We need our own FPV drone for cinema cameras. Our crews fly chase and fly-through shots, and we maintain everything they take into the field. Make it an X8: eight rotors in four stacked pairs. We'd build 60 a year. The everyday camera is 92 mm wide, 103 high and 85 deep, with a lens 72 across that sticks out 75. Together they weigh 1.1 kg. It has a 1/4-20 thread underneath, 24 mm behind its front, and wants 12 V at 30 W. Other bodies are 90 to 95 wide, and payload goes up to 2 kg. Pull-outs and hard landings put 4 g through the camera. Crews must be able to set its upward tilt by hand anywhere from 10 to 30 degrees, and it must stay there. Keep rotor buzz out of the picture.

Our chargers are for 22.2 V lithium packs. I want 4.8 minutes per pack with the everyday camera, at an average of 950 W. Ready to fly, propellers turning, it has to fit a space 600 mm square and 350 high at any camera angle, and weigh under 5 kg with that camera. One failed motor or speed controller mustn't drop it. It works outdoors from -10 to 45 °C, in dew and drizzle. The pilot's camera is the common 20 mm wide type with M2 side threads, and should tilt up from 5 to 35 degrees.

We're a small plate-routing and machining shop. We can't cut carbon laminate, and at this volume there's no money or time for moulds. Crews must be able to open it up with hand tools.

---

**What it has to lift, and from where**

I start with two masses. With the everyday camera I budget 4.1 kg, or 40 N. With a 2 kg camera it becomes 5.0 kg, or 49 N. The camera mount sees 2 kg at 4 g, which is 80 N. For each arm tip I take 55 N upward as the design load of a rotor pair at peak torque.

The propellers come first, because they set the plan size. With a 78 mm gap between discs for the lens, 10-inch propellers would sweep 586 mm and save about a tenth of the ideal hover power. That leaves 7 mm a side, and I want more room around turning blades. I choose 9-inch propellers (228.6 mm) on axes 306 mm apart. They sweep a 535 mm square and leave 77.6 mm between neighbouring discs. The 72 mm lens can look out over that gap without covering a disc.

The camera could go out ahead of the discs for a clean view. At 300 mm ahead, 1.1 kg needs the 0.68 kg pack 485 mm behind the centre, well outside the square. So the camera stands on the deck, the electronics hang in a bay below, and the pack is strapped under the bay. The pack slides along its plate for balance.

The craft can't land on the pack. It is only 42 mm wide, so blades could strike the ground, and a crushed pack can burn. Two frames routed from 8 mm plate therefore hang under the floor, one ahead of the pack and one at its tail. Their four feet stand 100 mm apart across and 200 mm along, 20 mm below the straps. They cost 45 g and some drag. With 5 kg at 4 g on one foot, or 196 N, a frame's bar sees 196 × 23.4 / (8 × 5² / 6) = 138 MPa at the floor's edge. A skid that adds half as much sideways brings it to 350 MPa, about seven tenths of yield.

**Power for 4.8 minutes**

Ideal hover power over four discs of 0.041 m² is 40.2^1.5 / √(2 × 1.225 × 0.164) = 400 W. At 42 % overall efficiency that is about 950 W. The camera and radios add about 46 W. Over 0.08 h this takes 80 Wh. A 22.2 V, 4.5 Ah pack holds 100 Wh, so about a fifth stays in reserve.

Each motor takes 119 W in a hover. Even if all of it reached the shaft at 9,000 rpm, the torque would be 0.13 N m. A 2814 outrunner of 1,100 rpm per volt gives 8.7 mN m per amp: 0.22 N m at its rated 25 A and 0.39 N m at 45 A. Direct drive is therefore enough, with no reducer. Two 685 bearings carry each shaft, and a screw in the shaft's end takes the upper rotors' pull.

Two four-channel speed controllers of 60 A per channel drive the motors. I could give each controller two whole arms, but then one failure loses half the craft. Instead one drives all four upper motors and the other all four lower ones. Each set has two rotors turning each way, so lift and yaw control both remain. I estimate 22 N per propeller. Four give 88 N against 49 N.

**Arms that the shop can rout**

A 16 x 1 mm aluminium tube has the same second moment as a 16 x 10 mm bar, 1,330 mm⁴, with under a third of the section. But it needs machined clamps at both ends, and friction or a pin through its 1 mm wall would have to keep the rotors upright. I rout the arms from 10 mm 7075-T6 plate and lighten them with 9.5 mm holes. The weakest section is the first hole in the free span, 106.5 mm from the rotor axis: 55 × 106.5 / (6.5 × 10² / 6) = 54 MPa, about a ninth of yield.

Each root lies between a 3.5 mm deck and a 3.5 mm middle plate, on two dowels, with one M4 and two M3 screws. At the tip, two 3.5 mm motor plates sandwich the arm. Four M3 screws pass through all three layers into press nuts. A window in the tip houses the motor screws' heads. The tip's dowels are unevenly spaced, so a motor plate fits one way only.

**Holding the camera softly and still holding its angle**

The camera needs soft mounts and a firm tilt setting. Clamping the tilt at its pivots alone means resisting 80 N × 88 mm = 7 N m. With a 5 mm friction radius, a coefficient of 0.15 and two faces a side, M4 screws at 1.9 kN hold 4 × 0.15 × 1.9 kN × 5 mm = 5.7 N m. That is too little, and a soft pivot can't be clamped anyway.

So I make a triangle. The camera sits on a milled platform between two rails that pivot in the rear lugs. Two slotted stays pivot in the front lugs, 88 mm ahead. A stud in each rail runs in the stay's slot, and its wing nut locks the angle. Each stud sees about 40 N, so with two friction faces it needs 40 / (2 × 0.15) = 133 N of clamp force. Finger and thumb give about 0.2 N m, which makes 0.2 N m / (0.2 × 4 mm) = 250 N. Hexagon nuts at 1.9 kN would hold far more, but they would take a 7 mm spanner, and socket screws at the sides a 3 mm key. The slots stop the tilt at 5 and 35 degrees. Thumb screws with rubber tips steady the camera's sides and take bodies from 88.5 to 96 mm wide.

Each lug holds two silicone gel bushes, 26 N/mm per lug and 104 N/mm in all. With 1.26 kg of camera and cradle spread over all four, the bounce would be at 46 Hz. But the camera stands nearly over the front pair, and on those two alone it is about 32 Hz. The rotors turn at 150 Hz in a hover. If the whole 80 N and the cradle's 6 N fall on two lugs, they sink 1.7 mm into gel 2.5 mm thick, if its stiffness stays constant.

**The bay, its wires and its skin**

Laid end to end, the two controllers with their solder tabs, flight controller, distribution board and video unit need over 260 mm, and the end standoffs leave 252 mm between them. I stack both speed controllers and the flight controller on four studs under the middle plate. The studs end 5.5 mm above the floor of the 37 mm bay.

Of the 24 phase wires, the upper ones run between deck and middle plate and drop through slots. The lower ones enter through notches in the bay walls. Short 12 AWG pairs feed the controllers from the distribution board, which is also to make 12 V, 9 V and 5 V; its regulators aren't in the model yet. The camera gets 12 V, 2.5 A through a pull-off plug on the deck. Antenna sockets stand on the middle plate, and two control aerials sit in a holder on top of the tail.

Walls, nose, tail cap, aerial holder and wire covers are printed in PA12, since their shapes would otherwise need moulds. Deck, floor and the other flat metal pieces are routed 7075. The floor's windows save about 40 g and let air out.

**Building and opening it**

Press parts go into the plates first, then standoffs, arms and deck. Motors are screwed to their plates before these close over the arm tips, because the heads are hidden afterwards. The craft then lies on its back for the boards and soldering. The boards are coated beforehand, with their sockets and solder pads masked, and each joint is brushed over once it is soldered. Nose, tail and walls slide over the standoffs, and eight screws hold the floor, which brings the legs and the battery plate with it. With the battery off, the same eight open the bay again. The camera mount and battery follow, and the propellers go on last.

**Check against the brief**

- Space 600 x 600 x 350: met. It sweeps 535 mm square and stands 321 mm high at full camera tilt, where the lens is the highest point.
- Under 5 kg with the everyday camera: met by estimate at 4.1 kg with its legs; to be weighed.
- Payload 2 kg at 4 g: the platform is at about 28 MPa and by calculation the bushes keep 0.8 mm of gel. Both the bushes and flight with 2 kg are to be tested.
- Camera tilt 10 to 30 degrees, by hand: met, 5 to 35, with wing nuts, thumb screws and knurled collars. Whether finger-tight nuts stay put under rotor buzz has to be tested, and crews check them before each flight.
- Bodies 90 to 95 mm wide, 1/4-20 thread: met, 88.5 to 96 mm, with 4.5 mm of screw.
- 12 V at 30 W: not shown. A regulator for at least 2.5 A has to be chosen and its heat worked out.
- Pilot's camera, 5 to 35 degrees: met, 0 to 40.
- 4.8 minutes at 950 W on 22.2 V: to be tested; the efficiency is an estimate, and must reach 44 % to leave 46 W for the camera and radios. What the pack gives at -10 °C has to be worked out too.
- One failed motor or controller: missed. A controller that fails as a short could pull down the shared supply, which has no fuse. Each controller's plus lead must therefore get its own fuse. The model that follows doesn't have these two fuses, and I won't release it without them. Their rating, their place in the full bay, and whether the flight controller rides through the dip, have to be worked out and tested. Flight on the motors that are left is to be tested too, since the thrust is an estimate.
- Rotor buzz: to be tested. A 2 kg camera lowers the bounce on the front pair to about 25 Hz.
- -10 to 45 °C, dew and drizzle: to be tested. The bay is vented, and water could short bare boards in flight, so they need their coating, which the model doesn't show. That makes repairs slower, and the masked sockets stay open to damp until a grease or cover is chosen for them.
- No carbon laminate, no moulds, hand tools: met, with routed 7075, printed PA12, hex keys and spanners.
- 60 a year: the shop's hours and cost per craft are still to be worked out.

Some weak spots stay open. Aluminium plates weigh roughly 0.4 kg more than laminate would. The craft's feet stand only 100 mm apart across, so it still needs fairly level ground, and a hard landing on them is to be tested. If crews can't count on such ground, the frames must get wider. Changing a motor means opening the bay, prising off a glued wire cover and soldering three wires. If crews can't do that in the field, which I have to ask, the wires need plugs. The front discs reach about 130 mm ahead of the lens, so a wide lens, like the 12 mm one drawn, may show them at low tilt. Its view has to be worked out, and the camera raised if blades show. The pack has to slide to 25 mm aft to bring the centre of mass within 5 mm of the middle with the everyday camera; a 2 kg camera leaves it about 12 mm forward, which loads the front rotors 8 % above the mean. There is no main fuse, because a blown one would drop the craft, so the battery plug is the only hard isolation.

design.py (build123d, millimetres) builds the pieces and their assembly, and ends with product, the parts list, where each made piece names the folder of its shop programs. Its other words: bodies: what moves as one, the first standing still; joins: how the copies of a body hold; joints: a tree, each at 0 in the pose drawn; holds_by: the pair that keeps a setting, or hand, or load; stops: copies that meet at the end of a range; loops: pins that close a linkage; cables: drawn only; order: each copy with the way it comes from, and how far; show: about six seconds of the product at work; along: threaded on before the wire is fixed; in_place: wound, tied or threaded where it sits; yearly: how many are made in a year; spec: the ratings, loads, sizes and flows of such a product; drives: what moves each axis; tools: tool points with their payload; balances: it walks, flies, swims or balances. Part 1 of 3:

FILE: design.py
"""X8 coaxial cinema FPV drone. The nose points to -y, the craft's left is +x, heights count from the arms' mid-plane."""
from math import asin, atan2, cos, degrees, hypot, pi, radians, sin, sqrt, tan

from build123d import *


M2_CLEAR, M3_CLEAR, M4_CLEAR = 2.4, 3.4, 4.5
M2_SINK, M3_SINK = 4.5, 6.8  # countersinks for ISO 10642
M3_PRESS, M4_PRESS = 4.2, 5.4  # holes for self-clinching nuts, 5 or more from an edge
M3_STUD, M4_STUD = 3, 4  # holes for self-clinching studs
WASHER_T, LARGE_WASHER_T = 0.8, 1  # ISO 7089 and ISO 7093, M4
SQUEEZE = 0.25  # rubber parts are drawn free, this far into what they press on
DOWEL_D, DOWEL_L, DOWEL_PRESS, DOWEL_SLIP, DOWEL_LOOSE = 3, 16, 2.98, 3.1, 3.3  # ISO 2338 m6, and its holes: reamed, drilled close, drilled free

# Arms
ARM_ANGLES = (45, 135, 225, 315)  # rear left, rear right, front right, front left
REACH = 216.5  # centre to rotor axis
ARM_T, PLATE_T = 10, 3.5
ARM_W = 16
ROOT_BOLT_R, HEEL_BOLT_R, HEEL_BOLT_S, HEEL_EDGE = 81, 47, 9.5, 5
TIP_IN, TIP_OUT, TIP_W, TIP_CORNER = 24.5, 28, 26, 4
TIP_BOLTS = [(x, y) for x in (-19.5, 19.5) for y in (-8, 8)]
TIP_WINDOW, SHAFT_HOLE = (30, 20), 8  # room for the motor screws' heads and the shaft's end
ROOT_DOWEL_R, TIP_DOWEL_X = (HEEL_BOLT_R, 72), (-20, 23.5)  # the tip's pair is uneven, so that a motor plate fits one way only
ARM_HOLE, ARM_HOLE_R = 9.5, (59.5, *(110 + 11.5 * k for k in range(7)))
COVER_R, COVER_L, COVER_H, COVER_LIP, COVER_WALL, COVER_TOP = 136.5, 65, 4.3, 1, 0.9, 10
CHANNEL_W, CHANNEL_H = 8.2, 3.2
ARM_TOP = ARM_T / 2
DECK_TOP = ARM_TOP + PLATE_T

# Motor, 2814 outrunner
MOTOR_D, MOTOR_H, MOTOR_PCD, SHAFT_D, SHAFT_TOP = 33.5, 31, 19, 5, 47.5
FOOT_H, FOOT_BOSS_D, BELL_Z, BELL_TOP, SEAT_D = 5.5, 5.4, 7.3, 26.3, 13
STATOR_D, STATOR_H, STATOR_Z, TUBE_D, TEETH, POLES = 28, 14, 9.5, 13, 12, 14
TOOTH_W, YOKE_D, SHOE_D, COIL_T, RING_BORE, AIR_GAP = 2, 16, 26.4, 1.1, 31.5, 0.25
BEARING_D, BEARING_W, BEARING_Z = 11, 5, (3, 19.5)  # 685 bearings
MOTOR_HOLES = [(MOTOR_PCD / 2 * cos(radians(a)), MOTOR_PCD / 2 * sin(radians(a))) for a in range(45, 360, 90)]

# Propeller, 9 x 5
PROP_D, PROP_PITCH, HUB_D, HUB_H, PROP_AZIMUTH = 228.6, 127, 17, 10, -34
BLADE = [(6, 8, 3.6), (14, 10, 2.8), (25, 13.5, 2.2), (40, 17, 1.9), (60, 17.5, 1.6), (80, 15.5, 1.3), (98, 12, 1), (109, 8, 0.8), (PROP_D / 2 - 0.1, 3.5, 0.6)]  # radius, chord, thickness
ROOT_ANGLE = 42
SPINS = (1, -1, 1, -1, -1, 1, -1, 1)  # upper four, lower four; 1 is anticlockwise from above

# Bay
BAY_H, FLOOR_T, POST_D = 37, 3, 6
END_POST, MID_POST = (20, 129), (23, 65)
POST_THREAD, POST_DRILLED = 8.5, 10.5
SLEEVE_D, SLEEVE_BORE, WALL_T = 9.4, 6.4, 1.8
PRINT_PLAY = 0.3  # printed skins end this far short of what they meet, so that the floor seats on the standoffs
RIB_W, RIB_FROM, PEG_X, PEG_L = 4, 85, 29, 2.5
END_W, END_Y = END_POST[0] + 5, END_POST[1] + 5
SIDE_W, BELLY_W, BELLY_Y, SHOULDER_Y = 28, 33, 25, 33  # half widths of the bay, and where they change
SMA, SMA_D, SMA_HOLE = (34, 73), 6.35, 6.5  # SMA bulkhead, 1/4-36 UNS
SMA_TAIL = 10  # hexagon and crimped ferrule under the plate
FAIRINGS = [(*SMA, 7.5, 4, 30), (28.5, 40, 6.5, 2, 25)]  # x, y, radius at the top, depth of the straight part, whole depth
FAIRING_T, FAIRING_HOLLOW = 1.4, 0.6  # wall, and the share of the depth that is hollow
WIRE_NOTCH_W, WIRE_NOTCH_H, USB_WINDOW = 41, 7, (13.5, 8)
COAX_NOTCH = (6, 4, 18)  # from the bay into the antenna's fairing
INTAKE, LOUVRES, LOUVRE = (-117, 9, 21), (-94, -99, -104, -109), (1.6, 17)
OUTLETS, OUTLET_H = [(94, 8.5, 15), (-37, 11, 12)], 10  # y, z and length
TAIL_Y, TAIL_Z = 145, 15
NOSE_TIP, NOSE_TIP_W, CHEEK_T, NOSE_FLOOR = -148, 13, 2.4, 5
PILOT_Y, PILOT_Z, PILOT_W = -138, 18.5, 20  # 20 mm micro camera mount, M2
PILOT_TILT, PILOT_RANGE, PILOT_LOCK_R, PILOT_LOCK_ANGLE = 8, (0, 40), 5, 48
WIRE_SLOT = (24.5, 9, 42)  # x, width and length of the phase wires' slots
AIR_WINDOW = (-52, 32, 46)  # y, width and length: in the middle plate, under the camera
FLOOR_WINDOWS, FLOOR_WINDOW_W = [(-80, -47), (-35, 2), (8, 45), (51, 83)], 34  # from y to y: they lighten the floor and let the air out
BAY_TOP = -DECK_TOP
FLOOR_TOP = BAY_TOP - BAY_H
FLOOR_Z = FLOOR_TOP - FLOOR_T
POSTS = [(i * x, j * y) for x, y in (END_POST, MID_POST) for j in (-1, 1) for i in (-1, 1)]

# Boards and radios. All hang under the middle plate, parts down: their z counts down from it, and their x runs to the right
STACK_PITCH, STACK_GAP, FOOT_GAP, LOCK_GAP, BOARD_T = 30.5, 8, 4, 6, 1.6  # 30.5 mm M3 stack
ESC_W, ESC_L, ESC_TAB, PHASE_X, PHASE_Y, FEED_X = 45, 42, 5, 23.4, (8.5, 13, 17.5), 4.4
FC_W, FC_L, GROMMET_HOLE, GROMMET_LIP = 38, 54, 4, 1.5
FC_FRONT = {"upper": -13.3, "lower": -3.3, "receiver": 5.7, "video": 13.7}  # x of the JST SH sockets
FC_REAR = {"trigger": -13, "power": -3, "satellite": 9}
PDB_W, PDB_L, PDB_T, PDB_Y = 36, 85, 2.4, 70.5
PDB_HOLES = [(x, y) for y in (-38.2, 14.3) for x in (-14, 14)]
PDB_RAILS, PDB_PLUG_X = {5: -27.2, 9: -14.5, 12: -1.8}, -14  # y of each regulator
PDB_FEEDS, FEED_Y, FEED_PITCH, FEED_HOLE = {"upper": -8.2, "lower": 6.4}, 7, 7.2, 3.6  # x of each plus lead; plated holes for 12 AWG
GAP_PAD, GAP_PAD_AT = (26, 36, 5), (1.5, -15.5)  # squeezed by a fifth, it leads the board's heat into the middle plate
QS8_W, QS8_H, QS8_L, QS8_GRIP, QS8_NOSE = 26, 14, 24, 16, 17  # QS8 battery connector
QS8_PITCH, QS8_CUP, QS8_AXIS = 13, (7, 9.5), 3.7  # its solder cups, and their height over the board
QS8_SLOT, QS8_SLOT_Y, QS8_BACK = (5, 7), 36.8, PDB_L / 2 + 0.3  # a plated slot anchors the pad under each cup
VIDEO_Y, VIDEO_PITCH, VIDEO = -97, 25.5, (32.5, 30.5, 14.5)  # 25.5 mm M2 pattern
LEAD_HOLE, LEAD_BORE, LEAD_HOLES = 8, 5, [(-20.5, 77), (20.5, 77)]  # for the leads to camera, receiver and satellite module
LEAD_THROAT, LEAD_THROAT_ANGLE = 5.5, 45  # open to the plate's edge, so that leads go in with their plugs on
ESC_Z = {"upper": FOOT_GAP, "lower": FOOT_GAP + BOARD_T + STACK_GAP}  # named for the motors that they drive
FC_Z = ESC_Z["lower"] + BOARD_T + LOCK_GAP + GROMMET_LIP
PDB_STUDS = [(x, PDB_Y + y) for x, y in PDB_HOLES]
STACK_HOLES = [(x * STACK_PITCH / 2, y * STACK_PITCH / 2) for x in (-1, 1) for y in (-1, 1)]
VIDEO_HOLES = [(x * VIDEO_PITCH / 2, y * VIDEO_PITCH / 2) for x in (-1, 1) for y in (-1, 1)]

# On the deck and the tail
XT30_AT, XT30_W, XT30_H, XT30_L, XT30_NOSE = (-29.5, 63), 10.2, 5.2, 10.5, 6  # where the halves meet; the camera's half pulls off to the rear
GPS_Y, GPS = 112, (22, 22, 8)
RECEIVER_AT, RECEIVER, RECEIVER_UFL = (4, 86), (13, 20, 4), (3.5, 7.5)
DIPOLE_L, DIPOLE_D, DIPOLE_STEM, DIPOLE_AT = 60, 2.2, 26, (140, 9)  # half a wave at 2.4 GHz; y of the stem's end, and its height over the plate
WHIP_L, WHIP_AT, STEM_D = 85, (17, 110, 6), 4  # the upright aerial radiates from its top 60
HOLDER_T, HOLDER_TUBE, HOLDER_BORE, HOLDER_SEAT, HOLDER_WAY = 4, 8, 4.3, 11, 3.5  # the way passes a U.FL plug
HOLDER_SCREWS = [(-8, 129), (17, 119)]

# Battery
BATTERY, BATTERY_Y, BATTERY_R = (42, 160, 47), 12, 2.5  # the pack slides aft, and its straps follow along the plate; 25 brings the centre of mass within 5 of the middle
STRAP_W, STRAP_T, STRAP_Y = 16, 1, (-28, 59)
TRAY_L, TRAY_Y, TRAY_GAP, TRAY_PAD_T = 140, 24, 2, 2
TRAY_W, TRAY_EDGE_R = 38, 1.5  # the floor's screws come out past it, and the straps turn over its rounded edges
TRAY_HOLES = [(x, y) for y in (-65, 65) for x in (-13, 13)]
TRAY_Z = FLOOR_Z - TRAY_GAP - FLOOR_T
BATTERY_Z = TRAY_Z - TRAY_PAD_T + SQUEEZE - BATTERY[2]  # the straps pull the pack into its pad
LEG_REACH, LEG_T, LEG_BAR, LEG_FOOT, LEG_Y, LEG_SCREW = 20, 8, 5, 50, 100, 13  # the feet stand this far under the straps; the bar passes over the pack
DATUM = LEG_REACH + STRAP_T - BATTERY_Z  # the arms' mid-plane over the ground
LEG_H = FLOOR_Z + DATUM
LEG_SCREWS = [(x, y) for y in (-LEG_Y, LEG_Y) for x in (-LEG_SCREW, LEG_SCREW)]

# Camera mount
LUG_X, LUG_Y, LUG_H, LUG_W, LUG_D, LUG_BORE = 41.5, 44, 9, 8, 14, 11
LUG_FOOT_L, LUG_FOOT_H, LUG_SCREW, LUG_FILLET = 29, 5, 11.5, 1.75
BUSH_D, BUSH_LIP, PIVOT_D, PIVOT_BORE, PIVOT_FLANGE_D = 13, 1.5, 6, 4.2, 12
SIDE_T, PLATFORM_W, PLATFORM_L, PLATFORM_H, CAMERA_PAD_T = 4, 96, 48, 8, 1
PLATFORM_WEB, PLATFORM_CHANNEL, PLATFORM_RELIEF = 4, 70, 24  # the relief clears the front lugs at the lowest tilt
CAMERA_SLOT_W, CAMERA_SLIDE, CAMERA_SCREW_L = 6.6, 2, 9.5  # 1/4-20 UNC screw, 4.5 proud as in ISO 1222; the camera slides aft as far as the steady tips bear
PLATFORM_WINDOW = (21, 20, 30)  # x, width, length
TILT, TILT_RANGE = 11, (5, 35)
RAIL_PIVOT, RAIL_HOLE_N, RAIL_LOW, RAIL_HIGH = (112, -8), -5, -9, 5  # behind the camera's front, and over its base
CLAMP_B, CLAMP_N, RAIL_SCREW_B = 23, -2, (6, 42)
EDGE_HOLES = [(b, 3, 2.5, 7.5, 9.5) for b in RAIL_SCREW_B]  # place, thread, tap drill, and their depths
PIVOT_EDGE = 6  # rails and stays end this far under their pivots, 3 clear of the deck
STAY_L, STAY_FRONT, STAY_BACK, STAY_SLOT_W, STEADY_AT, STAY_EYE, STAY_EYE_D = 122, 7, 13, 4.3, 95, (117, 4), 2.5
SLOT_SKEW = 4.5  # keeps the steady screw on the camera's side over the whole tilt range
COLLAR_D, COLLAR_L, STEADY_L = 11, 4, 16  # the steady screws take up bodies 88.5 to 96 wide
STEADY_TIP_L, STEADY_TIP_FLOOR = 3, 1
PIVOT_Z = DECK_TOP + LUG_H
BUSH_IN, BUSH_OUT = LUG_X - LUG_W / 2 - BUSH_LIP, LUG_X + LUG_W / 2 + BUSH_LIP
RAIL_X = PLATFORM_W / 2
STAY_X = RAIL_X + SIDE_T + WASHER_T
LUGS = [(x, y) for y in (LUG_Y, -LUG_Y) for x in (-LUG_X, LUG_X)]
LUG_SCREWS = [(x, y + s) for x, y in LUGS for s in (-LUG_SCREW, LUG_SCREW)]

# Cinema camera and antennas
CAMERA_W, CAMERA_H, CAMERA_FRONT, CAMERA_L, CAMERA_BACK_H, LENS_N = 92, 103, 35, 85, 90, 45
MOUNT_W, MOUNT_T, MOUNT_L, LENS_D, LENS_L = 72, 3, 8, 72, 75
BUTTONS, BUTTON_D, GLASS_D = ((74, 57), (74, 40)), 14, 34
SIDE_HOLES = ((64, 47), (65, 26), (77, 28))  # lamp and microphone holes beside the buttons
THROAT_D, SPIGOT_L = 46, 4
STALK_D, STALK_FOOT, STALK_STRAIGHT, STALK_BEND_R, STALK_LEAN, STALK_END, STALK_AZIMUTH = 4.4, 13.5, 27, 80, 35, 33, 27
CAP_D, CAP_H = 18, 14.5


def cradle_point(b, n, tilt=TILT):
    """y and z of the point that lies b behind the camera's front and n over its base."""
    b, n, t = b - RAIL_PIVOT[0], n - RAIL_PIVOT[1], radians(tilt)
    return LUG_Y + b * cos(t) + n * sin(t), PIVOT_Z - b * sin(t) + n * cos(t)


def stay_reach(tilt):
    """Distance from the stay's pivot to the clamp screw, and the stay's lean to the rear."""
    y, z = cradle_point(CLAMP_B, CLAMP_N, tilt)
    return sqrt((y + LUG_Y) ** 2 + (z - PIVOT_Z) ** 2), degrees(atan2(y + LUG_Y, z - PIVOT_Z))


def rounded(corners):
    """A face from corners (x, y, radius)."""
    with BuildSketch() as sketch:
        with BuildLine():
            FilletPolyline([c[:2] for c in corners], radius=[c[2] for c in corners], close=True)
        make_face()
    face = sketch.face()
    return face if face.normal_at().Z > 0 else -face


def about_x(half):
    return half + [(x, -y, r) for x, y, r in reversed(half)]


def about_y(half):
    return half + [(-x, *rest) for x, *rest in reversed(half)]


def about_both(quarter):
    return about_x(about_y(quarter))


def on_arm(r, s, angle=45):
    """x and y of the point r along an arm and s to its left."""
    a = radians(angle)
    return r * cos(a) - s * sin(a), r * sin(a) + s * cos(a)


ROOT_BOLTS = [on_arm(ROOT_BOLT_R, 0, a) for a in ARM_ANGLES]
HEEL_BOLTS = [on_arm(HEEL_BOLT_R, s, a) for a in ARM_ANGLES for s in (-HEEL_BOLT_S, HEEL_BOLT_S)]
ROOT_DOWELS = [on_arm(r, 0, a) for a in ARM_ANGLES for r in ROOT_DOWEL_R]
HORN = [(47, 0.5 * WIRE_SLOT[2], 20), (*on_arm(62, -ARM_W / 2), 12), (*on_arm(ROOT_BOLT_R + 7, -ARM_W / 2), 6), (*on_arm(ROOT_BOLT_R + 7, ARM_W / 2), 6)]  # a plate's corner over an arm's root
UP = (Align.CENTER, Align.CENTER, Align.MIN)
DOWN = (Align.CENTER, Align.CENTER, Align.MAX)



def make_arm():
    heel, heel_w = HEEL_BOLT_R - HEEL_EDGE, HEEL_BOLT_S + HEEL_EDGE
    with BuildPart() as arm:
        extrude(rounded(about_x([(heel, heel_w, 4), (HEEL_BOLT_R + HEEL_EDGE, heel_w, 6), (66, ARM_W / 2, 20), (REACH - TIP_IN - 8, ARM_W / 2, 12),
                                 (REACH - TIP_IN, TIP_W / 2, TIP_CORNER), (REACH + TIP_OUT, TIP_W / 2, TIP_CORNER)])), ARM_T)
        with BuildSketch():
            with Locations((ROOT_BOLT_R, 0)):
                Circle(M4_CLEAR / 2)
            with Locations((HEEL_BOLT_R, HEEL_BOLT_S), (HEEL_BOLT_R, -HEEL_BOLT_S), *[(REACH + x, y) for x, y in TIP_BOLTS]):
                Circle(M3_CLEAR / 2)
            with Locations((REACH, 0)):
                RectangleRounded(*TIP_WINDOW, 3.3)
            with Locations(*[(r, 0) for r in ROOT_DOWEL_R]):
                Circle(DOWEL_SLIP / 2)
            with Locations(*[(REACH + x, 0) for x in TIP_DOWEL_X]):
                Circle(DOWEL_PRESS / 2)
            with Locations(*[(r, 0) for r in ARM_HOLE_R]):
                Circle(ARM_HOLE / 2)
        extrude(amount=ARM_T, mode=Mode.SUBTRACT)
    return arm.part


def motor_plate(bolt_hole):
    with BuildPart() as plate:
        with BuildSketch():
            with Locations(((TIP_OUT - TIP_IN) / 2, 0)):
                RectangleRounded(TIP_IN + TIP_OUT, TIP_W, TIP_CORNER)
            Circle(SHAFT_HOLE / 2, mode=Mode.SUBTRACT)
            with Locations(*MOTOR_HOLES):  # four M3 on a 19 mm circle
                Circle(M3_CLEAR / 2, mode=Mode.SUBTRACT)
            with Locations(*TIP_BOLTS):
                Circle(bolt_hole / 2, mode=Mode.SUBTRACT)
            with Locations(*[(x, 0) for x in TIP_DOWEL_X]):
                Circle(DOWEL_SLIP / 2, mode=Mode.SUBTRACT)
        extrude(amount=PLATE_T)
    return plate.part


def make_upper_motor_plate():
    return motor_plate(M3_CLEAR)


def make_lower_motor_plate():
    return motor_plate(M3_PRESS)


def make_deck():
    with BuildPart() as deck:
        extrude(rounded(about_both(HORN + [(49, 61, 8), (16, 67, 10)])), PLATE_T)
        extrude(rounded(about_both([(31, 14, 6), (14, 31, 8), (14, 50, 6)])), PLATE_T, mode=Mode.SUBTRACT)  # lightening window
        with BuildSketch():
            with Locations(*ROOT_BOLTS):
                Circle(M4_CLEAR / 2)
            with Locations(*HEEL_BOLTS):
                Circle(M3_CLEAR / 2)
            with Locations(*ROOT_DOWELS):
                Circle(DOWEL_LOOSE / 2)
            with Locations(*LUG_SCREWS):
                Circle(3 / 2)  # tapped M3
        extrude(amount=PLATE_T, mode=Mode.SUBTRACT)
    return deck.part


def make_middle_plate():
    with BuildPart() as plate:
        with BuildSketch() as outline:
            add(rounded(about_both(HORN + [(43, 66, 4), (42, 81.5, 6), (SIDE_W, 86, 3), (END_W, END_Y, 5)])))
            for (x, y), angle in zip(LEAD_HOLES, (180 - LEAD_THROAT_ANGLE, LEAD_THROAT_ANGLE)):
                with Locations(Location((x, y), angle)):
                    Circle(LEAD_HOLE / 2, mode=Mode.SUBTRACT)
                    Rectangle(20, LEAD_THROAT, align=(Align.MIN, Align.CENTER), mode=Mode.SUBTRACT)
                    throat = outline.vertices(Select.LAST)
                fillet([v for v in throat if hypot(v.X - x, v.Y - y) > LEAD_HOLE], 1)
        extrude(amount=PLATE_T)
        with BuildSketch():
            with Locations(*ROOT_BOLTS):
                Circle(M4_CLEAR / 2)
            with Locations(*HEEL_BOLTS):
                Circle(M3_PRESS / 2)
            with Locations(*ROOT_DOWELS):
                Circle(DOWEL_PRESS / 2)
            with Locations(*POSTS):
                Circle(M3_CLEAR / 2)
            with Locations(*STACK_HOLES, *PDB_STUDS):
                Circle(M3_STUD / 2)
            with Locations(*HOLDER_SCREWS):
                Circle(3 / 2)  # tapped M3
            with Locations((SMA[0], -SMA[1]), (-SMA[0], -SMA[1])):
                Circle(SMA_HOLE / 2)
            with Locations((0, AIR_WINDOW[0])):
                RectangleRounded(*AIR_WINDOW[1:], 6)
            with Locations((WIRE_SLOT[0], 0), (-WIRE_SLOT[0], 0)):
                RectangleRounded(*WIRE_SLOT[1:], 4)
        extrude(amount=PLATE_T, mode=Mode.SUBTRACT)
        with Locations(*[(x, VIDEO_Y + y, PLATE_T) for x, y in VIDEO_HOLES]):
            CounterSinkHole(M2_CLEAR / 2, M2_SINK / 2, PLATE_T, 90)
    return plate.part


def make_floor():
    with BuildPart() as floor:
        extrude(rounded(about_both([(BELLY_W, BELLY_Y, 6), (SIDE_W, SHOULDER_Y, 6), (SIDE_W, MID_POST[1] + 5, 40), (END_W, END_Y, 5)])), FLOOR_T)
        with BuildSketch():
            with Locations(*[(x, TRAY_Y + y) for x, y in TRAY_HOLES]):
                Circle(M3_PRESS / 2)
            with Locations((PEG_X, 0), (-PEG_X, 0), *LEG_SCREWS):
                Circle(M3_CLEAR / 2)
            for start, end in FLOOR_WINDOWS:
                with Locations((0, (start + end) / 2)):
                    RectangleRounded(FLOOR_WINDOW_W, end - start, 5)
        extrude(amount=FLOOR_T, mode=Mode.SUBTRACT)
        with Locations(Plane.XY.rotated((180, 0, 0))):
            with Locations(*POSTS):
                CounterSinkHole(M3_CLEAR / 2, M3_SINK / 2, FLOOR_T, 90)
    return floor.part


def make_battery_plate():
    with BuildPart() as plate:
        with BuildSketch():
            RectangleRounded(TRAY_W, TRAY_L, 4)
            with GridLocations(0, 41, 1, 3):
                RectangleRounded(22, 34, 5, mode=Mode.SUBTRACT)
        extrude(amount=FLOOR_T)
        fillet(plate.faces().sort_by(Axis.Z)[-1].outer_wire().edges(), TRAY_EDGE_R)
        with Locations(Plane.XY.rotated((180, 0, 0))):
            with Locations(*TRAY_HOLES):
                CounterSinkHole(M3_CLEAR / 2, M3_SINK / 2, FLOOR_T, 90)
    return plate.part


def make_leg():
    """A frame with two feet. Lies flat: x across the craft, y up, and the floor's underside at y = 0."""
    with BuildPart() as leg:
        extrude(rounded(about_y([(31.5, 0, 2), (LEG_FOOT + 2.25, -LEG_H, 1), (LEG_FOOT - 2.25, -LEG_H, 1), (27, -LEG_BAR, 4)])), LEG_T / 2, both=True)
        with Locations(Plane.XZ):
            with GridLocations(2 * LEG_SCREW, 0, 2, 1):
                Hole(3 / 2)  # tapped M3
    return leg.part


def make_rail():
    b, n = RAIL_PIVOT
    with BuildPart() as rail:
        extrude(rounded([(0, RAIL_LOW, 3), (PLATFORM_L, RAIL_LOW, 40), (b + PIVOT_EDGE, n - PIVOT_EDGE, 5.5), (b + PIVOT_EDGE, n + 5, 5), (b - 28, RAIL_HIGH, 30), (0, RAIL_HIGH, 3)]), SIDE_T)
        with BuildSketch():
            with Locations(RAIL_PIVOT):
                Circle(PIVOT_BORE / 2)
            with Locations((CLAMP_B, CLAMP_N)):
                Circle(M4_STUD / 2)
            with Locations(*[(at, RAIL_HOLE_N) for at in RAIL_SCREW_B]):
                Circle(M3_CLEAR / 2)
        extrude(amount=SIDE_T, mode=Mode.SUBTRACT)
    return rail.part


def make_stay():
    low, high = (stay_reach(t)[0] for t in TILT_RANGE)
    with BuildPart() as stay:
        extrude(rounded([(-PIVOT_EDGE, -STAY_FRONT, 6), (STAY_L, -STAY_FRONT, 4), (STAY_L, STAY_BACK, 4), (42, STAY_BACK, 30), (-PIVOT_EDGE, STAY_FRONT - 1, 6)]), SIDE_T)
        with BuildSketch():
            Circle(PIVOT_BORE / 2)
            with PolarLocations((low + high) / 2, 1, SLOT_SKEW):
                SlotOverall(high - low + 4, STAY_SLOT_W)  # its ends stop the M4 clamp stud
            with Locations((STEADY_AT, 0)):
                Circle(M4_PRESS / 2)
            with Locations(STAY_EYE):
                Circle(STAY_EYE_D / 2)
        extrude(amount=SIDE_T, mode=Mode.SUBTRACT)
    return stay.part


# Milled and turned pieces

def camera_slot(margin=0):
    with BuildSketch() as slot:
        with Locations((0, (PLATFORM_L + CAMERA_SLIDE) / 2)):
            SlotCenterToCenter(CAMERA_SLIDE, CAMERA_SLOT_W + 2 * margin, rotation=90)
    return slot.sketch


def make_platform():
    with BuildPart() as platform:
        with BuildSketch():
            with Locations((0, PLATFORM_L / 2)):
                RectangleRounded(PLATFORM_W, PLATFORM_L, 1.5)
                with GridLocations(2 * PLATFORM_WINDOW[0], 0, 2, 1):
                    RectangleRounded(*PLATFORM_WINDOW[1:], 4, mode=Mode.SUBTRACT)
            add(camera_slot(), mode=Mode.SUBTRACT)
        extrude(amount=PLATFORM_H)
        Box(PLATFORM_CHANNEL, 3 * PLATFORM_L, PLATFORM_H - PLATFORM_WEB, align=UP, mode=Mode.SUBTRACT)
        with Locations((0, PLATFORM_L / 2)):
            Box(2 * PLATFORM_W, PLATFORM_RELIEF, PLATFORM_H - PLATFORM_WEB, align=UP, mode=Mode.SUBTRACT)
        for side in (-1, 1):
            for b, size, drill, tapped, drilled in EDGE_HOLES:
                with Locations(Plane((side * RAIL_X, b, PLATFORM_H / 2), z_dir=(side, 0, 0))):
                    Hole(size / 2, tapped)
                    Hole(drill / 2, drilled)
    return platform.part


def make_lug():
    """Lies on its side: x along the foot, y up, z along the pivot."""
    with BuildPart() as lug:
        with BuildSketch() as profile:
            Rectangle(LUG_FOOT_L, LUG_FOOT_H, align=(Align.CENTER, Align.MIN))
            Rectangle(LUG_D, LUG_H, align=(Align.CENTER, Align.MIN))
            with Locations((0, LUG_H)):
                Circle(LUG_D / 2)
            fillet([v for v in profile.vertices() if abs(v.Y - LUG_FOOT_H) < 0.01 and abs(v.X) < LUG_D], LUG_FILLET)
            with Locations((0, LUG_H)):
                Circle(LUG_BORE / 2, mode=Mode.SUBTRACT)
        extrude(amount=LUG_W / 2, both=True)
        chamfer([e for e in lug.edges().filter_by(GeomType.CIRCLE) if abs(e.radius - LUG_BORE / 2) < 0.01], 0.3)
        with Locations(Plane.XZ):
            with GridLocations(2 * LUG_SCREW, 0, 2, 1):
                Hole(M3_CLEAR / 2)
    return lug.part


def pivot_sleeve(flange):
    with BuildPart() as sleeve:
        Cylinder(PIVOT_D / 2, BUSH_OUT - BUSH_IN, align=UP)
        chamfer(sleeve.edges().group_by(Axis.Z)[-1], 0.3)
        Cylinder(PIVOT_FLANGE_D / 2, flange, align=DOWN)
        Hole(PIVOT_BORE / 2)
    return sleeve.part


def make_rear_sleeve():
    return pivot_sleeve(RAIL_X - BUSH_OUT)


def make_front_sleeve():
    return pivot_sleeve(STAY_X - BUSH_OUT)


def make_standoff():
    with BuildPart() as standoff:
        Cylinder(POST_D / 2, BAY_H, align=UP)
        chamfer(standoff.edges().filter_by(GeomType.CIRCLE), 0.3)
        with Locations(Plane.XY.offset(BAY_H), Plane.XY.rotated((180, 0, 0))):
            Hole(3 / 2, POST_THREAD)  # tapped M3
            Hole(2.5 / 2, POST_DRILLED)
    return standoff.part


def make_lock_collar():
    with BuildPart() as collar:
        Cylinder(COLLAR_D / 2, COLLAR_L, align=UP)
        chamfer(collar.edges().filter_by(GeomType.CIRCLE), 0.5)
        Hole(4 / 2)  # tapped M4; the rim is knurled
    return collar.part


# Printed pieces

def make_wire_cover():
    half = ARM_W / 2 + 0.2
    with BuildPart() as cover:
        with BuildSketch(Plane.YZ):
            Polygon(*about_y([(half + COVER_WALL, -COVER_LIP), (half + COVER_WALL, 1), (COVER_TOP / 2, COVER_H)]), align=None)
            Rectangle(2 * half, COVER_LIP, align=(Align.CENTER, Align.MAX), mode=Mode.SUBTRACT)
            RectangleRounded(CHANNEL_W, 2 * CHANNEL_H, 1, mode=Mode.SUBTRACT)
        extrude(amount=COVER_L / 2, both=True)
    return cover.part


def fairing(x, y, r, straight, depth, inset=0):
    """A cone that runs out into the wall below a socket or nut; with an inset, the room inside it."""
    t = (FAIRING_HOLLOW * depth - straight) / (depth - straight) if inset else 1
    sections = [(x, r, 0), (x, r, straight), (x + t * (SIDE_W - 1.1 - x), r + t * (0.6 - r), straight + t * (depth - straight))]
    return Solid.make_loft([Wire.make_circle(radius - inset, Plane((at, y, BAY_H - down))) for at, radius, down in sections], ruled=True)


def sleeve_bore():
    with BuildPart() as bore:
        Cylinder(SLEEVE_BORE / 2, BAY_H, align=UP)
        with Locations((0, 0, BAY_H)):
            Cone(SLEEVE_BORE / 2, SLEEVE_BORE / 2 + 0.5, 0.5, align=DOWN)  # lead-in
    return bore.part


def headroom():
    """What a printed skin leaves free under the middle plate."""
    with BuildPart() as room:
        with Locations((0, 0, BAY_H)):
            Box(4 * BELLY_W, 4 * END_Y, 2 * PRINT_PLAY)
    return room.part


def bay_wall():
    end = END_POST[1] - 2.5
    line = [(BELLY_W, BELLY_Y), (SIDE_W, SHOULDER_Y), (SIDE_W, MID_POST[1] + 5), (END_W + 0.3, end)]
    line = [(x, -y) for x, y in reversed(line)] + line
    mid_posts = [(MID_POST[0], side * MID_POST[1]) for side in (-1, 1)]
    with BuildPart() as wall:
        with BuildSketch():
            Polygon(*line, *[(x - WALL_T, y) for x, y in reversed(line)], align=None)
        extrude(amount=BAY_H)
        with BuildSketch():
            Polygon(*[(x - WALL_T, y) for x, y in line], (0, end), (0, -end), align=None)
        room = extrude(amount=BAY_H, mode=Mode.PRIVATE)
        for x, y, *cone in FAIRINGS:
            for side in (-1, 1):
                add(fairing(x, side * y, *cone) - room)
                add(fairing(x, side * y, *cone, FAIRING_T), mode=Mode.SUBTRACT)
        with BuildSketch() as rib:
            Polygon(*[(x - WALL_T / 2, y) for x, y in line], *[(x - WALL_T - RIB_W, y) for x, y in reversed(line)], align=None)
        extrude(amount=WALL_T)
        with BuildSketch(Plane.XY.offset(BAY_H)):
            add(rib.sketch)
            Rectangle(4 * BELLY_W, 2 * RIB_FROM, mode=Mode.SUBTRACT)
        extrude(amount=-WALL_T - PRINT_PLAY)
        add(headroom(), mode=Mode.SUBTRACT)
        with Locations((PEG_X, 0)):
            Cone(1.2, 1.45, PEG_L, align=DOWN)  # stands in the floor
        with Locations(*[(END_POST[0], side * END_POST[1]) for side in (-1, 1)]):
            Cylinder(SLEEVE_D / 2 + PRINT_PLAY, BAY_H, align=UP, mode=Mode.SUBTRACT)  # the ends lean on the nose's and the tail's sleeves
        with Locations((SIDE_W - 1, -SMA[1], BAY_H)):
            Box(*COAX_NOTCH, align=DOWN, mode=Mode.SUBTRACT)
        with Locations(*mid_posts):
            Cylinder(SLEEVE_D / 2, BAY_H, align=UP)
            add(sleeve_bore(), mode=Mode.SUBTRACT)
        with BuildSketch(Plane.YZ):
            with Locations((0, BAY_H)):
                RectangleRounded(WIRE_NOTCH_W, 2 * WIRE_NOTCH_H, 2)
            with Locations((INTAKE[0], BAY_H / 2)):
                RectangleRounded(*INTAKE[1:], 1)
            with Locations(*[(y, BAY_H / 2 - 2) for y in LOUVRES]):
                Rectangle(*LOUVRE)
            for y, z, length in OUTLETS:
                with Locations((y, z)):
                    RectangleRounded(length, OUTLET_H, 1.5)
        extrude(amount=2 * BELLY_W, mode=Mode.SUBTRACT)
    return wall.part


def make_left_wall():
    with BuildPart() as wall:
        add(bay_wall())
        with BuildSketch(Plane.YZ):
            with Locations((0, BAY_H - FC_Z - BOARD_T - 1.6)):
                RectangleRounded(*USB_WINDOW, 2)  # takes a USB-C plug's 12.35 x 6.5 body
        extrude(amount=2 * BELLY_W, mode=Mode.SUBTRACT)
    return wall.part


def make_right_wall():
    with BuildPart() as wall:
        add(mirror(bay_wall(), Plane.YZ, mode=Mode.PRIVATE))
    return wall.part


def pilot_lock(tilt):
    """y and z of the pilot camera's lock screw, from its pivot."""
    a = radians(PILOT_LOCK_ANGLE - tilt)
    return -PILOT_LOCK_R * cos(a), -PILOT_LOCK_R * sin(a)


def make_nose():
    x, y = END_POST[0], -END_POST[1]
    play = degrees((M2_CLEAR - 2) / 2 / PILOT_LOCK_R)
    with BuildPart() as nose:
        with BuildSketch():
            Polygon(*about_y([(NOSE_TIP_W, NOSE_TIP), (x + 3.7, y - 2.8), (x, y + 4)]), align=None)
        extrude(amount=BAY_H)
        with BuildSketch(Plane.YZ):
            with BuildLine():
                Polyline((-END_Y - 8, BAY_H), (y + 5, BAY_H), (y + 5, 0), (-END_Y, 0), (NOSE_TIP + 2, 10))
                ThreePointArc((NOSE_TIP + 2, 10), (NOSE_TIP + 0.2, 22), (-END_Y - 8, BAY_H))
            make_face()
        extrude(amount=END_W, both=True, mode=Mode.INTERSECT)
        with Locations((0, y, NOSE_FLOOR)):
            Box(PILOT_W, 50, BAY_H, align=UP, mode=Mode.SUBTRACT)
        add(headroom(), mode=Mode.SUBTRACT)
        with Locations((x, y), (-x, y)):
            Cylinder(SLEEVE_D / 2, BAY_H, align=UP)
            add(sleeve_bore(), mode=Mode.SUBTRACT)
        for side in (-1, 1):  # pockets for the screws' heads
            with BuildSketch(Plane.YZ.offset(side * (PILOT_W / 2 + CHEEK_T))):
                with Locations((PILOT_Y - 2.6, PILOT_Z - 1.7)):
                    RectangleRounded(10.6, 10, 1.5)
            extrude(amount=side * END_W, mode=Mode.SUBTRACT)
        with BuildSketch(Plane.YZ):
            with Locations((PILOT_Y, PILOT_Z)):
                Circle(M2_CLEAR / 2)
                SlotArc(Edge.make_three_point_arc(*[pilot_lock(t) for t in (PILOT_RANGE[0] + play, PILOT_TILT, PILOT_RANGE[1] - play)]), M2_CLEAR)
        extrude(amount=END_W, both=True, mode=Mode.SUBTRACT)
    return nose.part


def make_tail_cap():
    x, y = END_POST
    with BuildPart() as cap:
        with BuildSketch(Plane.YZ):
            Polygon((y, 0), (END_Y, 0), (TAIL_Y, TAIL_Z), (END_Y, BAY_H), (y, BAY_H), align=None)
        extrude(amount=x + 2.5, both=True)
        with BuildSketch(Plane.YZ):
            Polygon((y, WALL_T), (END_Y - 1, WALL_T), (TAIL_Y - 2.3, TAIL_Z), (END_Y - 1, BAY_H - WALL_T - PRINT_PLAY), (y, BAY_H - WALL_T - PRINT_PLAY), align=None)
        extrude(amount=x - 4, both=True, mode=Mode.SUBTRACT)
        add(headroom(), mode=Mode.SUBTRACT)
        with Locations((x, y), (-x, y)):
            Cylinder(SLEEVE_D / 2, BAY_H, align=UP)
            add(sleeve_bore(), mode=Mode.SUBTRACT)
        with Locations((0, y, BAY_H)):
            Box(QS8_W + 1.2, 50, FOOT_GAP + PDB_T + QS8_AXIS + QS8_H / 2 + 0.6, align=DOWN, mode=Mode.SUBTRACT)  # guides the battery plug
    return cap.part


def make_aerial_holder():
    """Stands on the middle plate's tail, and holds the two control aerials clear of the metal."""
    (stem_y, stem_z), (whip_x, whip_y, whip_z), r = DIPOLE_AT, WHIP_AT, HOLDER_TUBE / 2
    inner, outer, back = GPS[0] / 2 + 1, whip_x + 5, GPS_Y + GPS[1] / 2 + 1
    with BuildPart() as holder:
        extrude(rounded([(-13, END_Y, 3), (-13, back, 3), (inner, back, 1), (inner, whip_y - 5, 4), (outer, whip_y - 5, 4), (outer, back - 1, 2), (inner + 4, back + 2, 2), (inner + 4, END_Y, 3)]), HOLDER_T)
        with BuildSketch(Plane.YZ):  # web under the boom
            Polygon((END_Y - 6, 0), (END_Y + 2, 0), (stem_y + HOLDER_SEAT, stem_z - r + 1), (stem_y + HOLDER_SEAT, stem_z), (END_Y, stem_z), (END_Y - 6, HOLDER_T), align=None)
        extrude(amount=r - 1, both=True)
        with Locations(Plane((0, stem_y + HOLDER_SEAT, stem_z), z_dir=(0, 1, 0)), Plane((whip_x, whip_y, whip_z + HOLDER_SEAT))):
            Cylinder(r, HOLDER_SEAT + whip_z, align=DOWN)
            CounterSinkHole(HOLDER_BORE / 2, HOLDER_BORE / 2 + 0.5, HOLDER_SEAT, 90)
            Hole(HOLDER_WAY / 2, 2 * HOLDER_SEAT + 2)
        with Locations((whip_x, whip_y)):
            Box(HOLDER_WAY - 1, HOLDER_TUBE, HOLDER_T, align=(Align.CENTER, Align.MAX, Align.MIN), mode=Mode.SUBTRACT)  # the upright's lead leaves forward
        with Locations(*[(x, y, HOLDER_T) for x, y in HOLDER_SCREWS]):
            Hole(M3_CLEAR / 2, HOLDER_T)
    return holder.part


# Pads cut from silicone sheet

def make_battery_pad():
    with BuildPart() as pad:
        with BuildSketch():
            RectangleRounded(TRAY_W, TRAY_L, 4)
            with Locations(*TRAY_HOLES):
                Circle(M3_SINK / 2 + 0.1, mode=Mode.SUBTRACT)
        extrude(amount=TRAY_PAD_T)
    return pad.part


def make_camera_pad():
    with BuildPart() as pad:
        with BuildSketch():
            with Locations((0, PLATFORM_L / 2)):
                RectangleRounded(CAMERA_W - 6, PLATFORM_L - 4, 3)
            add(camera_slot(1), mode=Mode.SUBTRACT)
        extrude(amount=CAMERA_PAD_T)
    return pad.part


# Circuit boards, bare

def make_distribution_board():
    with BuildPart() as board:
        with BuildSketch():
            RectangleRounded(PDB_W, PDB_L, 3)
            with Locations(*PDB_HOLES):
                Circle(3.2 / 2, mode=Mode.SUBTRACT)
            with Locations(*[(x + minus, FEED_Y) for x in PDB_FEEDS.values() for minus in (0, FEED_PITCH)]):
                Circle(FEED_HOLE / 2, mode=Mode.SUBTRACT)
            with Locations((-QS8_PITCH / 2, QS8_SLOT_Y), (QS8_PITCH / 2, QS8_SLOT_Y)):
                SlotOverall(QS8_SLOT[1], QS8_SLOT[0], rotation=90, mode=Mode.SUBTRACT)
        extrude(amount=PDB_T)
    return board.part


def make_flight_controller():
    with BuildPart() as board:
        with BuildSketch():
            RectangleRounded(FC_W, FC_L, 1)
            with Locations(*STACK_HOLES):
                Circle(GROMMET_HOLE / 2, mode=Mode.SUBTRACT)
        extrude(amount=BOARD_T)
    return board.part


# Bought: the motor, with its foot on z = 0

def ring(outer, bore, height, z=0):
    with BuildPart() as part:
        with BuildSketch(Plane.XY.offset(z)):
            Circle(outer / 2)
            Circle(bore / 2, mode=Mode.SUBTRACT)
        extrude(amount=height)
    return part.part


def make_motor_foot():
    top = BEARING_Z[1] + BEARING_W
    with BuildPart() as foot:
        with BuildSketch():
            for angle in (45, 135):
                SlotCenterToCenter(MOTOR_PCD, FOOT_BOSS_D, rotation=angle)
            with Locations(*MOTOR_HOLES):
                Circle(3 / 2, mode=Mode.SUBTRACT)
        extrude(amount=FOOT_H)
        Cylinder(TUBE_D / 2, top, align=UP)
        with Locations((0, 0, FOOT_H)):
            Cylinder(TUBE_D / 2 + 1, STATOR_Z - FOOT_H, align=UP)  # the stator's shoulder
        Hole(BEARING_D / 2 - 0.8)
        Cylinder(BEARING_D / 2, BEARING_Z[0] + BEARING_W, align=UP, mode=Mode.SUBTRACT)
        with Locations((0, 0, top)):
            Hole(BEARING_D / 2, BEARING_W)
    return foot.part


def make_motor_stator():
    with BuildPart() as stator:
        with BuildSketch(Plane.XY.offset(STATOR_Z)):
            Circle(STATOR_D / 2)
            Circle(SHOE_D / 2, mode=Mode.SUBTRACT)
            with PolarLocations(STATOR_D / 2, TEETH, 180 / TEETH):
                Rectangle(4, 1.6, mode=Mode.SUBTRACT)
            with PolarLocations((YOKE_D + SHOE_D) / 4, TEETH):
                Rectangle((SHOE_D - YOKE_D) / 2 + 0.6, TOOTH_W)
            Circle(YOKE_D / 2)
            Circle(TUBE_D / 2, mode=Mode.SUBTRACT)
        extrude(amount=STATOR_H)
    return stator.part


def make_motor_winding():
    inner, outer = YOKE_D / 2 + 0.3, SHOE_D / 2 - 0.3
    with BuildPart() as coil:
        with BuildSketch(Plane.YZ.offset(inner)):
            with Locations((0, STATOR_Z + STATOR_H / 2)):
                RectangleRounded(TOOTH_W + 2 * COIL_T, STATOR_H + 3.6, 1.8)
                Rectangle(TOOTH_W, STATOR_H, mode=Mode.SUBTRACT)
        extrude(amount=outer - inner)
    with BuildPart() as winding:
        with PolarLocations(0, TEETH):
            add(coil.part)
        add(ring(23, 19, 1.2, STATOR_Z - 2.4))  # links from coil to coil
    return winding.part


def make_motor_magnet_ring():
    with BuildPart() as rotor:
        with BuildSketch(Plane.XY.offset(STATOR_Z)):
            Circle(RING_BORE / 2)
            Circle(STATOR_D / 2 + AIR_GAP, mode=Mode.SUBTRACT)
            with PolarLocations(RING_BORE / 2, POLES):
                Rectangle(5, 1.2, mode=Mode.SUBTRACT)
        extrude(amount=STATOR_H)
        add(ring(MOTOR_D, RING_BORE, BELL_TOP - BELL_Z, BELL_Z))
    return rotor.part


def make_motor_bell():
    with BuildPart() as bell:
        with BuildSketch(Plane.XZ):
            Polygon((SHAFT_D / 2, BEARING_Z[1] + BEARING_W), (3.4, BEARING_Z[1] + BEARING_W), (3.4, BELL_TOP), (SEAT_D / 2, BELL_TOP + 1.5), (RING_BORE / 2 - 1, BELL_TOP),
                    (RING_BORE / 2 - 1, BELL_TOP - 1.5), (RING_BORE / 2, BELL_TOP - 1.5), (RING_BORE / 2, BELL_TOP), (MOTOR_D / 2, BELL_TOP), (MOTOR_D / 2, BELL_TOP + 1),
                    (MOTOR_D / 2 - 1.5, BELL_TOP + 2.2), (SEAT_D / 2, MOTOR_H - 0.6), (SEAT_D / 2, MOTOR_H), (SHAFT_D / 2, MOTOR_H), align=None)
        revolve(axis=Axis.Z)
        with BuildSketch():
            with PolarLocations(10.7, 6):
                RectangleRounded(6, 7.5, 2.4)  # cooling windows
        extrude(amount=MOTOR_H, mode=Mode.SUBTRACT)
    return bell.part


def make_motor_shaft():
    with BuildPart() as shaft:
        with Locations((0, 0, BEARING_Z[0])):
            Cylinder(SHAFT_D / 2, SHAFT_TOP - BEARING_Z[0], align=UP)  # M5 x 0.8 for the propeller nut
            chamfer(shaft.edges().group_by(Axis.Z)[-1], 0.5)
            Cylinder(3 / 2, 6, align=UP, mode=Mode.SUBTRACT)
    return shaft.part


def make_motor_shaft_screw():
    with BuildPart() as screw:
        with Locations((0, 0, BEARING_Z[0])):
            Cylinder(3 / 2, 5, align=UP)
            Cylinder(3.4, 2, align=DOWN)
        with BuildSketch(Plane.XY.offset(BEARING_Z[0] - 2)):
            RegularPolygon(1, 6, major_radius=False)
        extrude(amount=1.4, mode=Mode.SUBTRACT)
    return screw.part


def make_bearing_outer_ring():
    return ring(BEARING_D, 7, BEARING_W)


def make_bearing_inner_ring():
    return ring(6.9, SHAFT_D, BEARING_W)


def propeller(spin):
    """Blows down when it turns in the sense of spin."""
    sections = []
    for r, chord, thick in BLADE:
        angle = min(degrees(atan2(PROP_PITCH, 2 * pi * r)), ROOT_ANGLE)
        foil = [(0.45, 0), (0.38, 0.4), (0.15, 0.65), (-0.2, 0.5), (-0.55, 0.02)], [(-0.55, -0.12), (-0.2, -0.2), (0.15, -0.35), (0.38, -0.3), (0.45, 0)]
        plane = Plane((r, 0, 0), x_dir=(0, spin * cos(radians(angle)), sin(radians(angle))), z_dir=(spin, 0, 0))
        back, face = ([plane.from_local_coords((u * chord, v * thick)) for u, v in side] for side in foil)
        sections.append(Wire([Edge.make_spline(back), Edge.make_line(back[-1], face[0]), Edge.make_spline(face)]))
    with BuildPart() as prop:
        with PolarLocations(0, 2):
            add(Solid.make_loft(sections))
        Cylinder(HUB_D / 2, HUB_H)
        Hole(SHAFT_D / 2 + 0.03)
    return prop.part


def make_anticlockwise_propeller():
    return propeller(1)


def make_clockwise_propeller():
    return propeller(-1)


# Bought: electronics

def make_speed_controller():
    with BuildPart() as esc:
        with BuildSketch():
            RectangleRounded(ESC_W, ESC_L, 2)
            with Locations((FEED_X, ESC_L / 2), (-FEED_X, ESC_L / 2)):
                RectangleRounded(6.5, 2 * ESC_TAB, 1)
            with Locations(*STACK_HOLES):
                Circle(3.2 / 2, mode=Mode.SUBTRACT)
        extrude(amount=BOARD_T)
        with BuildSketch(Plane.XY.offset(BOARD_T)):  # 24 transistors, half on each face
            with GridLocations(6.6, 7, 4, 3):
                Rectangle(5, 6)
        extrude(amount=1)
        with BuildSketch():
            with GridLocations(6.6, 7, 4, 3):
                Rectangle(5, 6)
            with GridLocations(8, 31, 2, 2):  # a processor for each channel
                Rectangle(5, 5)
        extrude(amount=-1)
        with BuildSketch(Plane.XY.offset(BOARD_T + 1)):  # heat spreader
            RectangleRounded(28, 22, 1.5)
        extrude(amount=1)
        with BuildSketch(Plane.XY.offset(BOARD_T + 2)):
            with GridLocations(3.7, 0, 8, 1):
                Rectangle(1.2, 19)
        extrude(amount=1.5)
        with Locations((0, 2.2 - ESC_L / 2, BOARD_T)):  # JST SH socket
            Box(8, 4.4, 3, align=UP)
    return esc.part


def make_gap_pad():
    with BuildPart() as pad:
        Box(*GAP_PAD, align=DOWN)
    return pad.part


def make_video_unit():
    with BuildPart() as unit:
        with BuildSketch():
            RectangleRounded(*VIDEO[:2], 2.5)
        extrude(amount=VIDEO[2])
        with Locations((0, 0, VIDEO[2])):
            with GridLocations(3, 0, 7, 1):
                Box(1.4, 24, 3, mode=Mode.SUBTRACT)  # cooling fins
        with Locations(*VIDEO_HOLES):
            Cylinder(1, 4, align=UP, mode=Mode.SUBTRACT)
    return unit.part


def make_receiver():
    with BuildPart() as receiver:
        Box(*RECEIVER, align=UP)
        with Locations(*[(side * RECEIVER_UFL[0], RECEIVER_UFL[1], RECEIVER[2]) for side in (-1, 1)]):
            Cylinder(1.2, 2.4, align=UP)  # U.FL sockets with their plugs
        with Locations((-3, -2, RECEIVER[2])):
            Box(3, 2, 0.8, align=UP)  # pairing button
    return receiver.part


def make_dipole():
    """A T: its stem runs along y from the origin."""
    with BuildPart() as aerial:
        with Locations(Plane.XZ):
            Cylinder(STEM_D / 2, DIPOLE_STEM, align=DOWN)
        with Locations(Plane((0, DIPOLE_STEM, 0), z_dir=(1, 0, 0))):
            Cylinder(DIPOLE_D / 2, DIPOLE_L)
            Cylinder(STEM_D / 2 + 0.5, 12)
    return aerial.part


def make_whip():
    with BuildPart() as aerial:
        Cylinder(STEM_D / 2, WHIP_L, align=UP)
        fillet(aerial.edges().group_by(Axis.Z)[-1], 1.5)
    return aerial.part


def make_satellite_module():
    with BuildPart() as module:
        with BuildSketch():
            RectangleRounded(*GPS[:2], 2)
        extrude(amount=GPS[2] / 2)
        with BuildSketch(Plane.XY.offset(GPS[2] / 2)):
            RectangleRounded(18, 18, 2)  # patch aerial
        extrude(amount=GPS[2] / 2)
    return module.part


def make_pilot_camera():
    """About its pivot, looking along -y."""
    with BuildPart() as camera:
        with BuildSketch(Plane.XZ.offset(-7)):
            RectangleRounded(PILOT_W, 19.5, 3)
        extrude(amount=13.5)
        with BuildSketch(Plane.XZ):
            Circle(9.3)
        extrude(amount=11)
        chamfer(camera.edges().group_by(Axis.Y)[0], 1.2)
        with Locations(Plane.XZ.offset(11)):
            Hole(5.5, 1.5)
            Hole(7, 0.5)  # the lens's retaining ring
        for side in (-1, 1):
            for y, z in ((0, 0), pilot_lock(0)):
                with Locations(Plane((side * PILOT_W / 2, y, z), z_dir=(side, 0, 0))):
                    Hole(1, 3.5)
    return camera.part


def glass(d, rim, rise):
    with BuildPart() as lens:
        with BuildSketch(Plane.XY):
            with BuildLine():
                Polyline((0, -rim - rise), (0, 0), (d / 2, 0), (d / 2, -rim))
                TangentArc((0, -rim - rise), (d / 2, -rim), tangent=(1, 0))
            make_face()
        revolve(axis=Axis.Y)
    return lens.part

def make_pilot_lens():
    return glass(11, 0.6, 1.6)


def xt_section(width, height):
    """The keyed outline of an XT plug: two corners are cut off."""
    c = 0.28 * height
    return rounded([(-width / 2, 0, 0.6), (width / 2 - c, 0, 0.6), (width / 2, c, 0.6), (width / 2, height - c, 0.6), (width / 2 - c, height, 0.6), (-width / 2, height, 0.6)])


def qs8_section(inset=0):
    return Plane.XZ * Pos(0, QS8_AXIS - QS8_H / 2 + inset) * xt_section(QS8_W - 2 * inset, QS8_H - 2 * inset)


def make_battery_socket():
    """From its back toward its mouth at +y; z = 0 is the board's face. The solder under each cup is drawn with it."""
    cup_d, cup_l = QS8_CUP
    with BuildPart() as socket:
        extrude(qs8_section(), -QS8_L)
        extrude(Pos(0, QS8_L) * qs8_section(1.2), QS8_NOSE + 0.5, mode=Mode.SUBTRACT)
        with Locations(Plane.XZ):
            with Locations((-QS8_PITCH / 2, QS8_AXIS), (QS8_PITCH / 2, QS8_AXIS)):
                Cylinder(cup_d / 2, cup_l, align=UP)
        with GridLocations(QS8_PITCH, 0, 2, 1):
            Box(cup_d - 1, cup_l, QS8_AXIS, align=(Align.CENTER, Align.MAX, Align.MIN))
        with BuildSketch():
            with Locations((-QS8_PITCH / 2, QS8_SLOT_Y - QS8_BACK), (QS8_PITCH / 2, QS8_SLOT_Y - QS8_BACK)):
                SlotOverall(QS8_SLOT[1] - 0.2, QS8_SLOT[0] - 0.2, rotation=90)
        extrude(amount=-PDB_T)
    return socket.part


def make_battery_plug():
    with BuildPart() as plug:
        extrude(qs8_section(), -QS8_GRIP)
        with Locations((0, QS8_GRIP - 5, QS8_AXIS)):
            with GridLocations(QS8_W, 2.5, 2, 3):
                Box(1, 1, QS8_H, mode=Mode.SUBTRACT)  # grip
        extrude(qs8_section(1.18), QS8_NOSE)
    return plug.part


def xt30_section(inset=0):
    return Plane.XZ * Pos(0, inset) * xt_section(XT30_W - 2 * inset, XT30_H - 2 * inset)


def make_camera_socket():
    """The live half, with its mouth at y = 0."""
    with BuildPart() as socket:
        extrude(xt30_section(), XT30_L)
        extrude(xt30_section(0.7), XT30_NOSE + 0.3, mode=Mode.SUBTRACT)
    return socket.part


def make_camera_plug():
    with BuildPart() as plug:
        extrude(xt30_section(), -XT30_L)
        extrude(xt30_section(0.68), XT30_NOSE)
        with Locations((0, XT30_L / 2, XT30_H)):
            with GridLocations(0, 2.4, 1, 3):
                Box(5, 1, 0.8, mode=Mode.SUBTRACT)  # grip
    return plug.part


def make_antenna_socket():
    """z = 0 is the plate's underside."""
    with BuildPart() as socket:
        with BuildSketch():
            RegularPolygon(4, 6, major_radius=False)
        extrude(amount=-2)
        Cylinder(1.6, SMA_TAIL, align=DOWN)
        Cylinder(SMA_D / 2, 13, align=UP)
    return socket.part


def hexagon(flats, height, bore):
    with BuildPart() as nut:
        with BuildSketch():
            RegularPolygon(flats / 2, 6, major_radius=False)
            Circle(bore / 2, mode=Mode.SUBTRACT)
        extrude(amount=height)
        with BuildSketch(Plane.XZ):
            Polygon((0, 0), (flats / 2, 0), (flats * 0.6, flats * 0.06), (flats * 0.6, height - flats * 0.06), (flats / 2, height), (0, height), align=None)
        revolve(axis=Axis.Z, mode=Mode.INTERSECT)
    return nut.part


def make_antenna_nut():
    return hexagon(8, 3, SMA_D)


def make_antenna_plug():
    """z = 0 is the plate's top."""
    with BuildPart() as plug:
        with Locations((0, 0, 6.5)):
            add(hexagon(8, 6, SMA_D))
        with Locations((0, 0, 4.5)):
            Cylinder(3.7, STALK_FOOT - 4.5, align=UP)
        Cylinder(SMA_D / 2, 13 - PLATE_T, align=UP, mode=Mode.SUBTRACT)
    return plug.part


def stalk_end():
    a = radians(STALK_LEAN)
    return Pos(STALK_BEND_R * (1 - cos(a)) + STALK_END * sin(a), 0, STALK_FOOT + STALK_STRAIGHT + STALK_BEND_R * sin(a) + STALK_END * cos(a)) * Rot(0, STALK_LEAN, 0)


def make_antenna_stalk():
    with BuildPart() as stalk:
        with BuildLine(Plane.XZ):
            rise = Line((0, STALK_FOOT), (0, STALK_FOOT + STALK_STRAIGHT))
            bend = JernArc(rise @ 1, (0, 1), STALK_BEND_R, -STALK_LEAN)
            PolarLine(bend @ 1, STALK_END, 90 - STALK_LEAN)
        with BuildSketch(Plane.XY.offset(STALK_FOOT)):
            Circle(STALK_D / 2)
        sweep()
        with Locations(stalk_end()):
            Cone(STALK_D / 2 + 0.2, STALK_D, 5, align=DOWN)  # boot under the cap
    return stalk.part


def make_antenna_cap():
    with BuildPart() as cap:
        Cone(CAP_D / 2, CAP_D / 2 - 1, CAP_H, align=UP)
        fillet(cap.edges().group_by(Axis.Z)[-1], 4)
        fillet(cap.edges().group_by(Axis.Z)[0], 2.5)
    return cap.part


# Bought: the cinema camera. Its origin is the middle of its lower front edge

def screw_head(d, depth):
    """A socket head that stands in a counterbore of this depth, 0.3 under the face at z = 0."""
    with BuildPart() as head:
        with BuildSketch(Plane.XY.offset(-depth)):
            Circle(d / 2)
            RegularPolygon(0.23 * d, 6, major_radius=False, mode=Mode.SUBTRACT)
        extrude(amount=depth - 0.3)
    return head.part


def make_camera_body():
    side = CAMERA_W / 2 - 1
    with BuildPart() as body:
        with BuildSketch(Plane.XZ):
            RectangleRounded(CAMERA_W, CAMERA_H, 5, align=(Align.CENTER, Align.MIN))
        extrude(amount=-CAMERA_FRONT)
        chamfer(body.faces().sort_by(Axis.Y)[0].edges() + body.faces().sort_by(Axis.Y)[-1].edges(), 1)
        with BuildSketch(Plane.XZ.offset(1 - CAMERA_FRONT)):
            RectangleRounded(2 * side, CAMERA_BACK_H, 5, align=(Align.CENTER, Align.MIN))
        extrude(amount=CAMERA_FRONT - 1 - CAMERA_L)
        chamfer(body.faces().sort_by(Axis.Y)[-1].edges(), 2)
        for x in (-side, side):  # vents and the card door
            with Locations((x, 48, 49)):
                with Locations(*[(0, 0, 3.3 * k) for k in range(-8, 8)]):
                    Box(5, 21, 1.8, mode=Mode.SUBTRACT)
            with Locations((x, 78, 79)):
                Box(3, 5, 11, mode=Mode.SUBTRACT)
        with Locations(Plane.XZ):
            for x, n, d in ((34, 99, 2.5), (24.5, 93, 5), (27, 5, 4.5)):
                with Locations((x, n), (-x, n)):
                    Hole(d / 2, 3)
            with Locations((27, 5), (-27, 5)):
                add(screw_head(3.8, 3))
            with Locations((0, LENS_N)):
                Hole(THROAT_D / 2 + 5, SPIGOT_L)
                Hole(THROAT_D / 2 + 3, 10)  # down to the sensor
        with Locations(*[Plane((-side, b, n), z_dir=(-1, 0, 0)) for b, n in BUTTONS]):
            Hole(BUTTON_D / 2, SPIGOT_L)
        with Locations(*[Plane((-side, b, n), z_dir=(-1, 0, 0)) for b, n in SIDE_HOLES]):
            Hole(1.25, 2)
        with Locations((0, PLATFORM_L / 2)):
            Cylinder(6.35 / 2, 7, align=UP, mode=Mode.SUBTRACT)  # 1/4-20 UNC
    return body.part


def make_camera_mount():
    with BuildPart() as mount:
        with BuildSketch(Plane.XZ):
            RectangleRounded(MOUNT_W, MOUNT_W, 6)
        extrude(amount=MOUNT_T)
        with BuildSketch(Plane.XZ):
            Circle(MOUNT_W / 2 - 0.5)
        extrude(amount=MOUNT_L)
        chamfer(mount.edges().group_by(Axis.Y)[0], 1.5)
        with Locations(Plane.XZ.offset(MOUNT_T)):
            with GridLocations(60, 60, 2, 2):
                Hole(3, 1.5)
                add(screw_head(5, 1.5))
            with Locations((-31.5, -21)):
                Cylinder(3, MOUNT_L - MOUNT_T, align=UP)  # lens release
        with Locations(Plane.XZ):
            Cylinder(THROAT_D / 2 + 5, SPIGOT_L, align=DOWN)
            Hole(THROAT_D / 2)  # E bayonet
    return mount.part


def make_camera_button():
    with BuildPart() as button:
        Cylinder(BUTTON_D / 2, 1.2, align=UP)
        fillet(button.edges().group_by(Axis.Z)[-1], 0.6)
        Cylinder(BUTTON_D / 2, SPIGOT_L, align=DOWN)
    return button.part


def barrel(profile):
    """A body of revolution from (radius, distance ahead of the camera)."""
    with BuildPart() as part:
        with BuildSketch(Plane.XY):
            Polygon(*[(r, -b) for r, b in profile], align=None)
        revolve(axis=Axis.Y)
    return part.part
